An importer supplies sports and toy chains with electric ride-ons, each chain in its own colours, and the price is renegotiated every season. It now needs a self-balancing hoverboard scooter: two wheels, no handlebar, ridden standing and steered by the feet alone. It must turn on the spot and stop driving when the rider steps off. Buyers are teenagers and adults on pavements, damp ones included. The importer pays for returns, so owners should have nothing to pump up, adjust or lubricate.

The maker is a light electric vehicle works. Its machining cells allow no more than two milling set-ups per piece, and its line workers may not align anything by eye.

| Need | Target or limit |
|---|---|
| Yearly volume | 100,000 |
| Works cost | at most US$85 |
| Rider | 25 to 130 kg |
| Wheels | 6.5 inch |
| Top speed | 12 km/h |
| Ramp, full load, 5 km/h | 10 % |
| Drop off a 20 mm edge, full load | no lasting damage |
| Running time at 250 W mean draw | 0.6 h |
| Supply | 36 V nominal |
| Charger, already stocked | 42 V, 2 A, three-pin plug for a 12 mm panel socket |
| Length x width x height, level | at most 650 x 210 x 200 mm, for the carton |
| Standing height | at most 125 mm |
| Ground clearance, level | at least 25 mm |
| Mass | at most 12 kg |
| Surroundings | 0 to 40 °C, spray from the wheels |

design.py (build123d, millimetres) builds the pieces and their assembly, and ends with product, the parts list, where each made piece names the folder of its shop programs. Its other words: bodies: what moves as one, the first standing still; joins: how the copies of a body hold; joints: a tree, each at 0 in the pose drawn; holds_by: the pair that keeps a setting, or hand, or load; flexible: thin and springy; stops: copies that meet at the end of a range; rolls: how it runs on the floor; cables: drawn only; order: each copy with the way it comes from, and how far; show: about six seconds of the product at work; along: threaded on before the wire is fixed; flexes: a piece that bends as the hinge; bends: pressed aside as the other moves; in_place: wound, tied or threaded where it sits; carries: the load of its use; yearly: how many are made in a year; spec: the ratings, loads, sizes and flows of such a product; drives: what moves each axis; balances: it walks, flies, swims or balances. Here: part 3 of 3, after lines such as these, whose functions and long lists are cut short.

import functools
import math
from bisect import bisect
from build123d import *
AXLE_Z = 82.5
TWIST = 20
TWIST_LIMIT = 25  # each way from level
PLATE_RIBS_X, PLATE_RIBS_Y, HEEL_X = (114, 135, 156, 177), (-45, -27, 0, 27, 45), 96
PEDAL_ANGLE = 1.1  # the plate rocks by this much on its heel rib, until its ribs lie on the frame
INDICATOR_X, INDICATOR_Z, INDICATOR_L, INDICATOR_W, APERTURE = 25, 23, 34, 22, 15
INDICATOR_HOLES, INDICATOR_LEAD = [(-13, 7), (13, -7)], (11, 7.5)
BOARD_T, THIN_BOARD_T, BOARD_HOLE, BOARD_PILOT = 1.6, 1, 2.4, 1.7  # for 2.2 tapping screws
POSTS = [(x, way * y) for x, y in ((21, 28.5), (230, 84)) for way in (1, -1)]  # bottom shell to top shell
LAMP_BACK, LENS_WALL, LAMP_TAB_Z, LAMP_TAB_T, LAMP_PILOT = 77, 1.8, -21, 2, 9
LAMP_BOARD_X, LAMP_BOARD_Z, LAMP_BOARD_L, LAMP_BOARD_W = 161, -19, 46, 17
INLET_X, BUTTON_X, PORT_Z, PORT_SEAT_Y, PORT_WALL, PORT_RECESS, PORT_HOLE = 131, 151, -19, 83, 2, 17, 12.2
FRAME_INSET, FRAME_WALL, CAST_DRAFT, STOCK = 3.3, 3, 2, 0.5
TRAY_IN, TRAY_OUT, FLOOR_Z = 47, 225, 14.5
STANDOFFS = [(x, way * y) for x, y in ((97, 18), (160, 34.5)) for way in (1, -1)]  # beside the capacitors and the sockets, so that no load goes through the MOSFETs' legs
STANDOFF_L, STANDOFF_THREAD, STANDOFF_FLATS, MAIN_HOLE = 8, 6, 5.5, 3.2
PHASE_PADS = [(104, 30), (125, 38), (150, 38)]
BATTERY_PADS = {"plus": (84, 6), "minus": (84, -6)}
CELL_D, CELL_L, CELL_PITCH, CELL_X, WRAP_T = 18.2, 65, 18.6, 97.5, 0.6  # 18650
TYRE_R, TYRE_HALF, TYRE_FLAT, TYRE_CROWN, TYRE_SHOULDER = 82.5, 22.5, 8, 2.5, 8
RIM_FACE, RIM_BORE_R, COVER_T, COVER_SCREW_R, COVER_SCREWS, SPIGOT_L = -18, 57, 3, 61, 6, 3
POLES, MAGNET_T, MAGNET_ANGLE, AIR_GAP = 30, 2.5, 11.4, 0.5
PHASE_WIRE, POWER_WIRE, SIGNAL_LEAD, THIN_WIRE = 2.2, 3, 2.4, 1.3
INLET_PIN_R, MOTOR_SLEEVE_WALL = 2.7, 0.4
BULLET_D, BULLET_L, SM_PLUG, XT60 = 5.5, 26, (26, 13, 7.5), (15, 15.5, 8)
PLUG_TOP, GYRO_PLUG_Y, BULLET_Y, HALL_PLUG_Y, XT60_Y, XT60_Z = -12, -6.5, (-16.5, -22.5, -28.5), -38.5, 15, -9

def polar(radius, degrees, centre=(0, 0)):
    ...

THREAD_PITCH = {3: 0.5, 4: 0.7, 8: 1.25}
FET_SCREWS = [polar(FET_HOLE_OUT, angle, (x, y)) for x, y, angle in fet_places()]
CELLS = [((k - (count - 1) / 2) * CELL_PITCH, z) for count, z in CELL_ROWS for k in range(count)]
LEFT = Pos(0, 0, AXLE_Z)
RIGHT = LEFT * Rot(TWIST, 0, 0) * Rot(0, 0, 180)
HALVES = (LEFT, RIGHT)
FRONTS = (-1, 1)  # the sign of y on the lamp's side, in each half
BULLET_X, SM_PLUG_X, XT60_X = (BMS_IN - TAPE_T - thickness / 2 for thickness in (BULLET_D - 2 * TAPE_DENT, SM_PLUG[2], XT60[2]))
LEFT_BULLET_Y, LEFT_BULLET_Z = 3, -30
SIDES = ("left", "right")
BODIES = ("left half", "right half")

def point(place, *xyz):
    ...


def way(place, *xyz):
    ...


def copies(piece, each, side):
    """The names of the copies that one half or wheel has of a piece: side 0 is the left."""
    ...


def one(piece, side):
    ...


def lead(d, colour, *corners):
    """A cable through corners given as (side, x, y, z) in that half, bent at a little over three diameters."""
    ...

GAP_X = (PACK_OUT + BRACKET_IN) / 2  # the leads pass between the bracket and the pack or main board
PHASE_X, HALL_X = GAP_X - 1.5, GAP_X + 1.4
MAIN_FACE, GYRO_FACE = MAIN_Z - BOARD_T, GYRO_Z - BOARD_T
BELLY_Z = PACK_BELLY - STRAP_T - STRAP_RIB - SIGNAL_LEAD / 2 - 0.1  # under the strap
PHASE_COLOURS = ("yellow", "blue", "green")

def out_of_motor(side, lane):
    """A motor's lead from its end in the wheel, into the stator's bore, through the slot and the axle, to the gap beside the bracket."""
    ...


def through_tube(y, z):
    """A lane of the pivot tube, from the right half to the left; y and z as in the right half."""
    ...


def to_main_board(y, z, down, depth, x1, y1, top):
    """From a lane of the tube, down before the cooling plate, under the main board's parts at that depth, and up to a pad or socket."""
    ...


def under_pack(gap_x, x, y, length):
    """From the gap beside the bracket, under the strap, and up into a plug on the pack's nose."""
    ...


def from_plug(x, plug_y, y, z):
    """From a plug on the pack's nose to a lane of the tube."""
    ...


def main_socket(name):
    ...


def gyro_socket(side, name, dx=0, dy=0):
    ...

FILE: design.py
def harness():
    leads = []
    for k, (colour, (x, y), lane) in enumerate(zip(PHASE_COLOURS, PHASE_PADS, ((-6.8, 3.5), (-4.3, 1), (-1.8, -1.5)))):
        run, z, plug_y = LEFT_BULLET_Y + 16 - 2.8 * k, LEFT_BULLET_Z, BULLET_Y[k]
        end = 2 - k  # the motors are alike: a colour leaves the same end of the winding in both
        leads.append(lead(PHASE_WIRE, colour, *out_of_motor(0, end), (0, PHASE_X, run, z), (0, x, run, z), (0, x, LEFT_BULLET_Y, z)))
        leads.append(lead(PHASE_WIRE, colour, (0, x, LEFT_BULLET_Y - BULLET_L, z), (0, x, -y, z), (0, x, -y, MAIN_FACE)))
        leads.append(lead(PHASE_WIRE, colour, *out_of_motor(1, end), *under_pack(PHASE_X, BULLET_X, plug_y, BULLET_L)))
        leads.append(lead(PHASE_WIRE, colour, *from_plug(BULLET_X, plug_y, *lane), *to_main_board(*lane, 66, -36, x, y, MAIN_FACE)))
    x, y, top = main_socket("left hall")
    leads.append(lead(SIGNAL_LEAD, "black", *out_of_motor(0, 3), (0, HALL_X, -2, -30), (0, x, y, -30), (0, x, y, top)))
    leads.append(lead(SIGNAL_LEAD, "black", *out_of_motor(1, 3), *under_pack(HALL_X, SM_PLUG_X, HALL_PLUG_Y, SM_PLUG[0])))
    leads.append(lead(SIGNAL_LEAD, "black", *from_plug(SM_PLUG_X, HALL_PLUG_Y, -9.3, -2.5), *to_main_board(-9.3, -2.5, 66.5, -38.8, *main_socket("right hall"))))
    for k, colour in zip((-1.5, -0.5, 0.5, 1.5), ("black", "blue", "green", "red")):
        pin, lane = 2.5 * k, (1.5 * k - 3, -6.5)
        x, y, top = main_socket("left gyro")
        leads.append(lead(THIN_WIRE, colour, *gyro_socket(0, "main", dy=pin)[::-1], (0, x, y + pin, BELLY_Z), (0, x, y + pin, top)))
        x, y, top = main_socket("right gyro")
        leads.append(lead(THIN_WIRE, colour, *gyro_socket(1, "main", dy=pin)[::-1], *under_pack(GAP_X - 5, SM_PLUG_X, GYRO_PLUG_Y + pin, SM_PLUG[0])))
        leads.append(lead(THIN_WIRE, colour, *from_plug(SM_PLUG_X, GYRO_PLUG_Y + pin, *lane), *to_main_board(*lane, 63, -41.5, x, y - pin, top)))
    for colour, pole, z, (lane, high), swing in (("red", "plus", XT60_Z + 3.6, (2.5, 1), -6), ("black", "minus", XT60_Z - 3.6, (5.5, -6), -20)):
        leads.append(lead(POWER_WIRE, colour, (1, CELL_X, 55, z), (1, XT60_X, 55, z), (1, XT60_X, XT60_Y + 2 * XT60[0], z)))
        leads.append(lead(POWER_WIRE, colour, (1, XT60_X, XT60_Y, z), (1, XT60_X, lane, z), (1, 63, lane, high), *through_tube(lane, high),
                          (0, 68, -lane, high), (0, 65, swing, -32), (0, *BATTERY_PADS[pole], -32), (0, *BATTERY_PADS[pole], MAIN_FACE)))
    for side, front in enumerate(FRONTS):
        x, y, under = INDICATOR_X + INDICATOR_LEAD[0], INDICATOR_LEAD[1], INDICATOR_Z - THIN_WIRE / 2
        for k, colour in zip((-1, 0, 1), ("red", "green", "purple")):
            down, lane = POSTS[0][0] + 9.3 + 1.5 * k, 26 + 1.6 * k
            run = [(x + 3.6 * k, y, under), (down, 27.5, under), (down, 27.5, 1.5 * k - 18), (62, lane, -30), (90, lane, BELLY_Z), (180, lane, BELLY_Z)]
            leads.append(lead(THIN_WIRE, colour, *[(side, *at) for at in run], *gyro_socket(side, "indicator", dx=2.5 * k)))
        for k, colour in zip((front, -front), ("red", "black")):
            z = LAMP_BOARD_Z + 1.8 * k
            run = [(GAP_X, LAMP_BACK - THIN_BOARD_T, z), (GAP_X, 58 - k, z), (GAP_X, 46 - k, -42), (190, 34 - k, -43)]
            leads.append(lead(THIN_WIRE, colour, *[(side, x, front * y, z) for x, y, z in run], *gyro_socket(side, "lamp", dy=-1.25 * k * front)))
    for name, x, depth, turn, colours in (("button", BUTTON_X, 23, (141, 42), ("red", "black")), ("inlet", INLET_X, 15.5, (94, 44), ("red", "yellow", "black"))):
        x1, y1, top = main_socket(name)
        for k, colour in enumerate(colours):
            dx, z = 2.5 * (k - (len(colours) - 1) / 2), top - 10
            tag = (2 * dx, PORT_Z) if name == "button" else polar(INLET_PIN_R, 150 + 120 * k, (0, PORT_Z))
            run = [(x + tag[0], PORT_SEAT_Y - depth - out, tag[1]) for out in (0, 8 + dx)] + [(turn[0] + dx, turn[1] - dx, z), (x1 + dx, y1, z), (x1 + dx, y1, top)]
            leads.append(lead(THIN_WIRE, colour, *[(0, *at) for at in run]))
    return leads


def made(name, material, finish, **more):
    return {name: {"folder": name.lower().replace(" ", "_"), "material": material, "finish": finish, **more}}


BLUE = "#1f22c4 paint"
STATOR = "wound stator 103 x 25 of a brushless hub motor, 27 slots, 15 turns of 4 x 0.6 a tooth, in star, 36 V 350 W"
PACK = "lithium-ion battery pack 10S2P 36 V 4.4 Ah 158 Wh of 15 A cells, with 30 A protection board (60 A trip) and thermistor"
BUTTON = "panel push button 12 mm, momentary, flush, 2 A"
INLET = "charge socket, 12 mm panel, 3 pins, 42 V 2 A"
PACK_COPIES = ["Battery pack-1", *copies("Pack cell", len(CELLS), 0), *copies("Pack links", 2, 0), "Pack protection board-1"]
TAPED_PLUGS = [*copies("Bullet plug", 3, 1), *copies("Signal plug", 2, 0), "XT60 plug-1"]
HANDED = [("Left frame-1", "Left bottom shell-1", "Left lamp lens-1", "Charge indicator board-1"), ("Right frame-1", "Right bottom shell-1", "Right lamp lens-1", "Status indicator board-1")]
IN_WHEEL = {"Tyre": 1, "Rim": 1, "Rotor flux ring": 1, "Rotor magnet": POLES, "Motor cover": 1, "Cover screw with thread lock": COVER_SCREWS, "Hub bearing outer ring": 1, "Cover bearing outer ring": 1}
IN_HALF = {
    "Top shell": 1, "Fender guard": 1, "Indicator window": 1, "Indicator screw": 2, "Foot pad": 1, "Top shell screw": 6, "Switch plunger": 2, "Plunger ring": 2,
    "Ring screw": 6, "Hub bearing inner ring": 1, "Cover bearing inner ring": 1, "Axle": 1, "Motor lead sleeve": 1, "Stator carrier": 1, "Stator stack": 1, "Stator winding": 1, "Stator liner": 1,
    "Hall insulator": 1, "Hall board": 1, "Hall sensor": 3, "Axle clamp": 1, "Clamp screw with thread lock": 4, "Gyro bracket": 1, "Bracket screw": 4, "Gyro board": 1, "Optical gate": 2, "Gyro screw": 4,
    "Bullet plug": 3, "Lamp board": 1, "Lens screw": 2, "Bottom shell screw": 5, "Post screw": 4,
}


def all_of(counts, side):
    return [name for piece, each in counts.items() for name in copies(piece, each, side)]


def joins_of(side):
    frame, _, lens, _ = HANDED[side]
    pairs = [
        ("Tyre", "Rim", "press"),  # stretched over the rim's lip, where its own tension holds it
        ("Foot pad", "Pad plate", "press"),  # by its eight rubber pegs
        ("Rotor flux ring", "Rim", "press"), ("Hub bearing outer ring", "Rim", "press"), ("Cover bearing outer ring", "Motor cover", "press"),
        ("Stator carrier", "Axle", "press"), ("Stator stack", "Stator carrier", "press"),
        ("Hall insulator", "Stator winding", "glue"), ("Hall board", "Hall insulator", "glue"), ("Fender guard", "Top shell", "glue"), ("Indicator window", "Top shell", "snap"),
    ]
    return [
        *[[one(a, side), one(b, side), how] for a, b, how in pairs],
        *[[name, one("Rotor flux ring", side), "glue"] for name in copies("Rotor magnet", POLES, side)],
        *[[name, one("Hall board", side), "solder"] for name in copies("Hall sensor", 3, side)],
        *[[name, one("Gyro board", side), "solder"] for name in copies("Optical gate", 2, side)],
        [one("Lamp board", side), lens, "glue"],
    ]


def put(names, place=LEFT, source=None, travel=40):
    names = [names] if isinstance(names, str) else names
    return {"put": names, **({"from": way(place, *source), "travel": travel} if source else {})}


UP, DOWN, OUT, IN = (0, 0, 1), (0, 0, -1), (1, 0, 0), (-1, 0, 0)


def motor_steps(side):
    half, name = HALVES[side], SIDES[side]
    return [
        {"group": f"{name} stator", "steps": [
            put(one("Axle", side)),
            put(one("Stator carrier", side), half, OUT),
            put([one(piece, side) for piece in ("Stator stack", "Stator winding", "Stator liner")], half, IN, 110),
            put(one("Hall insulator", side), half, IN),
            put(one("Hall board", side), half, IN),
            put(copies("Hall sensor", 3, side), half, OUT),
            {"put": [one("Motor lead sleeve", side)], "in_place": "threaded"},
        ]},
        {"group": f"{name} cover", "steps": [put(one("Motor cover", side)), put([one("Cover bearing inner ring", side), one("Cover bearing outer ring", side)], half, OUT, 20)]},
        {"group": f"{name} motor", "steps": [
            put(one("Rim", side)),
            put(one("Rotor flux ring", side), half, IN),
            put(copies("Rotor magnet", POLES, side), half, IN),
            put([one("Hub bearing inner ring", side), one("Hub bearing outer ring", side)], half, IN, 50),
            put(one("Tyre", side), half, IN, 50),
            put(f"@{name} stator", half, IN, 50),
            put(f"@{name} cover", half, IN, 80),
            put(copies("Cover screw with thread lock", COVER_SCREWS, side), half, IN, 15),
        ]},
    ]


def deck_steps(side):
    half, name = HALVES[side], SIDES[side]
    return [
        put(copies("Switch plunger", 2, side), half, DOWN),
        put(copies("Plunger ring", 2, side), half, DOWN),
        put(copies("Ring screw", 6, side), half, DOWN),
        {"group": f"{name} pad", "steps": [put(one("Foot pad", side)), put(one("Pad plate", side), half, DOWN, 15)]},
        put(f"@{name} pad", half, UP),
        {"group": f"{name} top", "steps": [
            put(one("Top shell", side)),
            put(one("Indicator window", side), half, UP),
            put(one("Fender guard", side), half, UP, 80),
            put(HANDED[side][3], half, DOWN),
            put(copies("Indicator screw", 2, side), half, DOWN),
        ]},
        put(f"@{name} top", half, UP, 60),
        put(copies("Top shell screw", 6, side), half, DOWN),
        put(f"@{name} motor", half, DOWN, 100),
        put(one("Axle clamp", side), half, DOWN),
        put(copies("Clamp screw with thread lock", 4, side), half, DOWN),
    ]


def gyro_steps(side):
    half, name = HALVES[side], SIDES[side]
    return [
        {"group": f"{name} gyro board", "steps": [put(one("Gyro board", side)), put(copies("Optical gate", 2, side), half, UP, 10)]},
        {"group": f"{name} gyro", "steps": [put(one("Gyro bracket", side)), put(f"@{name} gyro board", half, DOWN), put(copies("Gyro screw", 4, side), half, DOWN)]},
        put(f"@{name} gyro", half, DOWN),
        put(copies("Bracket screw", 4, side), half, DOWN),
    ]


def closing_steps(side):
    half, name, inward = HALVES[side], SIDES[side], (0, -FRONTS[side], 0)
    _, shell, lens, _ = HANDED[side]
    ports = [
        put(["Power button body-1", "Power button cap-1"], half, inward),
        put("Charge inlet-1", half, inward),
        put(["Power button nut-1", "Charge inlet nut-1"], half, (0, -1, 0), 25),
    ]
    return [
        {"group": f"{name} lamp", "steps": [put(lens), put(one("Lamp board", side), half, inward, 10)]},
        {"group": f"{name} bottom", "steps": [put(shell), put(f"@{name} lamp", half, inward, 20), put(copies("Lens screw", 2, side), half, UP), *([] if side else ports)]},
        put(f"@{name} bottom", half, DOWN, 60),
        put([*copies("Bottom shell screw", 5, side), *copies("Post screw", 4, side)], half, DOWN, 50),
    ]


FET_COUNT = len(FET_SCREWS)
AXIS = {"at": [0, 0, AXLE_Z], "axis": [1, 0, 0]}
RIDER_KG, TOP_SPEED_KMH = 130, 12

product = {
    "name": "Self-balancing hoverboard scooter, 6.5 inch",
    "yearly": 100000,
    "balances": True,
    "pieces": {
        **made("Left frame", "aluminium A380", "aluminium"),
        **made("Right frame", "aluminium A380", "aluminium"),
        **made("Pivot tube", "steel C45", "steel"),
        **made("Top shell", "ABS", BLUE),
        **made("Left bottom shell", "ABS", BLUE),
        **made("Right bottom shell", "ABS", BLUE),
        **made("Fender guard", "rubber EPDM", "#4a5058 rubber"),
        **made("Indicator window", "PC", "#15151c plastic"),
        **made("Left lamp lens", "PC", "clear"),
        **made("Right lamp lens", "PC", "clear"),
        **made("Foot pad", "rubber EPDM", "#2e333c rubber"),
        **made("Pad plate", "ABS", "black plastic"),
        **made("Switch plunger", "silicone", "black rubber"),
        **made("Plunger ring", "ABS", "black plastic"),
        **made("Gyro bracket", "ABS", "black plastic"),
        **made("Battery strap", "ABS", "black plastic"),
        **made("Axle clamp", "steel C45", "zinc steel"),  # hardened to about 38 HRC
        **made("Cooling plate", "aluminium 5052-H32", "aluminium"),
        **made("Thermal pad", "silicone", "grey rubber"),
        **made("Tyre", "rubber NR", "black rubber"),
        **made("Rim", "aluminium A380", "aluminium"),
        **made("Motor cover", "aluminium A380", "aluminium"),
        **made("Rotor flux ring", "mild steel S235", "steel"),
        **made("Stator carrier", "aluminium A380", "aluminium"),
        **made("Axle", "steel 42CrMo4", "blackened steel"),  # quenched and tempered to a yield of about 750 MPa
        **made("Main board", "FR4", "blue"),
        **made("Gyro board", "FR4", "green"),
        **made("Hall board", "FR4", "green"),
        **made("Hall insulator", "PET", "white plastic"),
        **made("Lamp board", "FR4", "green"),
        **made("Charge indicator board", "FR4", "blue"),
        **made("Status indicator board", "FR4", "blue"),
        "Stator stack": {"bought": STATOR, "material": "laminated silicon steel", "finish": "steel", "grams": 655},
        "Stator winding": {"bought": STATOR, "material": "copper", "finish": "copper", "grams": 330},
        "Stator liner": {"bought": STATOR, "material": "PA6", "finish": "white plastic", "grams": 2},
        "Rotor magnet": {"bought": "neodymium arc magnet N35H 25 x 10.5 x 2.5", "material": "neodymium", "finish": "nickel", "grams": 4.9},
        "Hall sensor": {"bought": "Hall latch SS41, TO-92S, the wheel's commutation encoder", "material": "epoxy", "finish": "black plastic", "grams": 0.1},
        "Hub bearing inner ring": {"bought": "BEARING 6002"},
        "Hub bearing outer ring": {"bought": "BEARING 6002"},
        "Cover bearing inner ring": {"bought": "BEARING 6003"},
        "Cover bearing outer ring": {"bought": "BEARING 6003"},
        "Stop pin": {"bought": "hardened dowel pin 6 m6 x 30, steel, ISO 8734", "material": "hardened steel, 60 HRC", "finish": "ground steel", "grams": 6.7},
        "Thrust washer": {"bought": "flat sealing ring DIN 7603 30 x 36 x 2, copper, for M30", "material": "copper", "finish": "copper", "grams": 5.4},
        "Harness sleeve": {"bought": "heat-shrink cable sleeve 25 mm, cut to 120", "material": "polyolefin", "finish": "black plastic", "grams": 4, "flexible": True},
        "Motor lead sleeve": {"bought": "silicone-glass cable sleeve 7.5 mm, cut to 100", "material": "silicone", "finish": "black rubber", "grams": 1.2},
        "Circlip": {"bought": "shaft circlip DIN 471 30 x 1.5, groove 28.6 x 1.6", "material": "spring steel", "finish": "blackened spring steel", "grams": 3.2},
        "MOSFET": {"bought": "MOSFET IPP060N06N, TO-220, 60 V 45 A", "material": "copper and epoxy", "finish": "black plastic", "grams": 2},
        "Insulating bush": {"bought": "TO-220 insulating bush for M3", "material": "PPS-GF40", "finish": "white plastic", "grams": 0.05},
        "Board standoff": {
            "bought": "hexagon standoff M3 x 8, male and female, brass", "material": "brass", "finish": "brass", "grams": 1.7,
            "threads": [
                {"male": True, "d": 3, "pitch": THREAD_PITCH[3], "from": [0, 0, 0], "to": [0, 0, -STANDOFF_THREAD]},
                {"male": False, "d": 3, "pitch": THREAD_PITCH[3], "from": [0, 0, STANDOFF_L], "to": [0, 0, STANDOFF_L - STANDOFF_THREAD]},
            ],
        },
        "Optical gate": {"bought": "slotted optical switch ITR9608", "material": "PC", "finish": "black plastic", "grams": 0.6},
        "Battery pack": {"bought": PACK, "material": "PVC", "finish": "#1565e0 plastic", "grams": 30},
        "Battery foam": {"bought": "self-adhesive EVA foam tape 30 x 2, cut to 100", "material": "foam", "finish": "black foam", "grams": 0.6},
        "Plug tape": {"bought": "double-sided PE foam tape 25 x 1, cut to 88", "material": "foam", "finish": "black foam", "grams": 0.3},
        "Pack cell": {"bought": PACK, "material": "steel can", "finish": "#58b070 plastic", "grams": 45},
        "Pack links": {"bought": PACK, "material": "nickel", "finish": "nickel", "grams": 8},
        "Pack protection board": {"bought": PACK, "material": "glass-epoxy board", "finish": "green", "grams": 45},
        "XT60 plug": {"bought": "XT60 plug and socket, keyed, 30 A", "material": "PA6", "finish": "yellow plastic", "grams": 7},
        "Bullet plug": {"bought": "4 mm gold-plated bullet plug and socket in a sleeve, 40 A", "material": "PVC", "finish": "#50d060 plastic", "grams": 2},
        "Signal plug": {"bought": "JST SM plug and socket, keyed, 5 ways, 3 A", "material": "PA6", "finish": "black plastic", "grams": 2},
        "Power button body": {"bought": BUTTON, "material": "stainless steel 304", "finish": "stainless steel", "grams": 5, "threads": [{"male": True, "d": 12, "pitch": 0.75, "from": [0, 0, 0], "to": [0, 0, -12]}]},
        "Power button cap": {"bought": BUTTON, "material": "stainless steel 304", "finish": "stainless steel", "grams": 0.8},
        "Power button nut": {"bought": BUTTON, "material": "nickel brass", "finish": "nickel", "grams": 1.1, "threads": [{"male": False, "d": 12, "pitch": 0.75, "from": [0, 0, -2], "to": [0, 0, -5]}]},
        "Charge inlet": {"bought": INLET, "material": "zinc alloy, nickel plated", "finish": "nickel", "grams": 6, "threads": [{"male": True, "d": 12, "pitch": 1, "from": [0, 0, 0], "to": [0, 0, -12]}]},

        "Charge inlet nut": {"bought": INLET, "material": "nickel brass", "finish": "nickel", "grams": 1.1, "threads": [{"male": False, "d": 12, "pitch": 1, "from": [0, 0, -2], "to": [0, 0, -5]}]},
        "Clamp screw with thread lock": {"bought": "ISO4762 M8x20"},
        **{name: {"bought": "ISO7045 M4x10"} for name in ("Cover screw with thread lock", "Bracket screw", "Cooling plate screw with thread lock", "Strap screw", "Bottom shell screw")},
        **{name: {"bought": "ISO7045 M3x6"} for name in ("Ring screw", "MOSFET screw", "Main board screw")},
        **{name: {"bought": "TAPPING 3.9x13"} for name in ("Top shell screw", "Post screw")},
        "Lens screw": {"bought": "TAPPING 2.9x9.5"},
        **{name: {"bought": "TAPPING 2.2x6.5"} for name in ("Indicator screw", "Gyro screw")},
    },
    "bodies": {
        "left half": ["Left frame-1"],
        "right half": [*HANDED[1], *all_of(IN_HALF, 1), *PACK_COPIES, "Battery foam-1", "Battery strap-1", *copies("Strap screw", 4, 0), "Plug tape-1", "XT60 plug-1", *copies("Signal plug", 2, 0), "Thrust washer-2"],
        "left wheel": all_of(IN_WHEEL, 0),
        "right wheel": all_of(IN_WHEEL, 1),
        **{f"{name} pedal": [one("Pad plate", side)] for side, name in enumerate(SIDES)},
        "button": ["Power button cap-1"],
    },
    "joins": [
        *joins_of(0), *joins_of(1),
        ["Stop pin-1", "Left frame-1", "press"],
        ["Battery foam-1", "Right frame-1", "glue"],
        *[["Plug tape-1", name, "glue"] for name in ("Battery pack-1", *TAPED_PLUGS)],
        *[[name, cell, "weld"] for name in copies("Pack links", 2, 0) for cell in copies("Pack cell", len(CELLS), 0)],
        ["Pack protection board-1", "Pack links-1", "solder"],
        *[[name, "Pivot tube-1", "snap"] for name in copies("Circlip", 2, 0)],
        *[[name, "Main board-1", "solder"] for name in copies("MOSFET", FET_COUNT, 0)],
    ],
    "joints": [
        {"name": "twist", "type": "hinge", "on": "left half", "moves": "right half", **AXIS, "range": [-TWIST_LIMIT - TWIST, TWIST_LIMIT - TWIST], "holds_by": "hand"},
        {"name": "left wheel", "type": "hinge", "on": "left half", "moves": "left wheel", **AXIS},
        {"name": "right wheel", "type": "hinge", "on": "right half", "moves": "right wheel", **AXIS},
        *[
            {"name": f"{name} pedal", "type": "hinge", "on": body, "moves": f"{name} pedal", "at": point(half, HEEL_X, 0, FLOOR_Z + FRAME_WALL), "axis": way(half, 0, 1, 0),
             "range": [0, PEDAL_ANGLE], "flexes": one("Foot pad", side), "holds_by": "load"}
            for side, (name, body, half) in enumerate(zip(SIDES, BODIES, HALVES))
        ],
        {"name": "power button", "type": "slide", "on": "left half", "moves": "button", "at": point(LEFT, BUTTON_X, PORT_SEAT_Y, PORT_Z), "axis": [0, -1, 0], "range": [0, 1.5]},
    ],
    "stops": [
        *[{"joint": "twist", "at": end - TWIST, "between": ["Stop pin-1", "Right frame-1"]} for end in (-TWIST_LIMIT, TWIST_LIMIT)],
        *[{"joint": f"{name} pedal", "at": PEDAL_ANGLE, "between": [one("Pad plate", side), HANDED[side][0]]} for side, name in enumerate(SIDES)],
    ],
    "bends": [[name, one("Pad plate", side)] for side in (0, 1) for name in copies("Switch plunger", 2, side)],
    "drives": [
        {"joint": f"{name} wheel", "by": [one("Stator stack", side), one("Rotor flux ring", side)], "rated": 8.7, "peak": 15, "speed": round(math.degrees(TOP_SPEED_KMH / 3.6 * 1000 / TYRE_R), -1)}
        for side, name in enumerate(SIDES)
    ],
    "rolls": {"along": [0, -1, 0], "wheels": [["left wheel", "Tyre-1"], ["right wheel", "Tyre-2"]]},
    "carries": [{"on": ["Foot pad-1", "Foot pad-2"], "newtons": round(RIDER_KG * 9.81)}],
    "spec": {"size": [584, None, None], "grams": 10500, "volts": 36, "watts": 250, "run_hours": 0.6},  # watts: the mean draw under way; each motor is rated 350
    # Rails: 36 V (42 V full) from the pack's protection board, 30 A, by the XT60 plug and two wires through the tube to a 40 A fuse on the main board;
    #   12 V 1 A from the main board's step-down converter, for the gate drivers, gyro boards and lamps; 5 V for the Hall sensors; 3.3 V for the controllers.
    # Each motor: a six-MOSFET bridge on the main board, three phase wires with bullet plugs, and a five-core Hall lead; the right motor's pass through the tube.
    #   At its rated torque and full speed a motor takes 14 A from the pack; the controller holds it to 15 A, so the pack never trips: that gives the peak torque
    #   (32 A in the phases) up to 2 km/h, and 9 N m at full speed. Each shunt is read both ways, and a comparator shuts its bridge beyond 35 A either way.
    #   Above 43 V the controller stops charging the pack, brakes into the windings, and sounds the buzzer.
    #   It tilts the deck back against the rider while torque is still in hand, from a speed that falls with the pack's voltage.
    # Each gyro board, with its two foot gates: four wires (12 V, ground, serial both ways) to the main board. It switches its half's lamp and indicator.
    # Power button: sets the main board's latch, which the controller holds and drops; off, the board takes 0.1 mA. Charge inlet: 42 V 2 A through a diode on the main board to the pack.
    # The motors brake; there is no friction brake, fan or stop button: the drive stops when the rider leaves the pads.
    "cables": harness(),
    "order": [
        *motor_steps(0), *motor_steps(1),
        put("Left frame-1"),
        put("Stop pin-1", LEFT, IN, 25),
        put("Pivot tube-1", LEFT, IN, 70),
        put("Thrust washer-3", LEFT, IN, 70),
        put("Right frame-1", LEFT, IN, 70),
        *[{"put": [name], "path": [way(half, 9, 0, 0), way(half, 0, 0, -50)]} for piece in ("Thrust washer", "Circlip") for name, half in zip(copies(piece, 2, 0), HALVES)],
        {"put": ["Harness sleeve-1"], "in_place": "threaded"},
        *deck_steps(0), *deck_steps(1),
        {"group": "bridges", "steps": [put("Main board-1"), put(copies("MOSFET", FET_COUNT, 0), LEFT, UP, 10)]},
        {"group": "controller", "steps": [
            put("Cooling plate-1"),
            put(copies("Board standoff", len(STANDOFFS), 0), LEFT, DOWN, 10),
            put("Thermal pad-1", LEFT, DOWN, 10),
            put("@bridges", LEFT, DOWN, 20),
            put(copies("Main board screw", len(STANDOFFS), 0), LEFT, DOWN, 30),
            put(copies("Insulating bush", FET_COUNT, 0), LEFT, DOWN, 15),
            put(copies("MOSFET screw", FET_COUNT, 0), LEFT, DOWN, 15),
        ]},
        put("@controller", LEFT, DOWN),
        put(copies("Cooling plate screw with thread lock", 4, 0), LEFT, DOWN),
        *gyro_steps(0), *gyro_steps(1),
        put("Battery foam-1", RIGHT, DOWN),
        put(PACK_COPIES, RIGHT, DOWN, 60),
        put("Battery strap-1", RIGHT, DOWN, 50),
        put(copies("Strap screw", 4, 0), RIGHT, DOWN),
        put(copies("Bullet plug", 3, 0), LEFT, DOWN, 10),
        put("Plug tape-1", RIGHT, IN, 10),
        put(TAPED_PLUGS, RIGHT, IN, 10),
        *closing_steps(0), *closing_steps(1),
    ],
    "show": [
        {"move": {"twist": -TWIST, "left pedal": PEDAL_ANGLE, "right pedal": PEDAL_ANGLE}, "light": True, "seconds": 0.8},
        {"move": {"roll": 400}, "seconds": 1.6},
        {"move": {"twist": -TWIST - 20}, "seconds": 0.8},
        {"move": {"twist": 0}, "seconds": 1},
        {"move": {"twist": -TWIST, "roll": 0}, "seconds": 1.8},
    ],
}
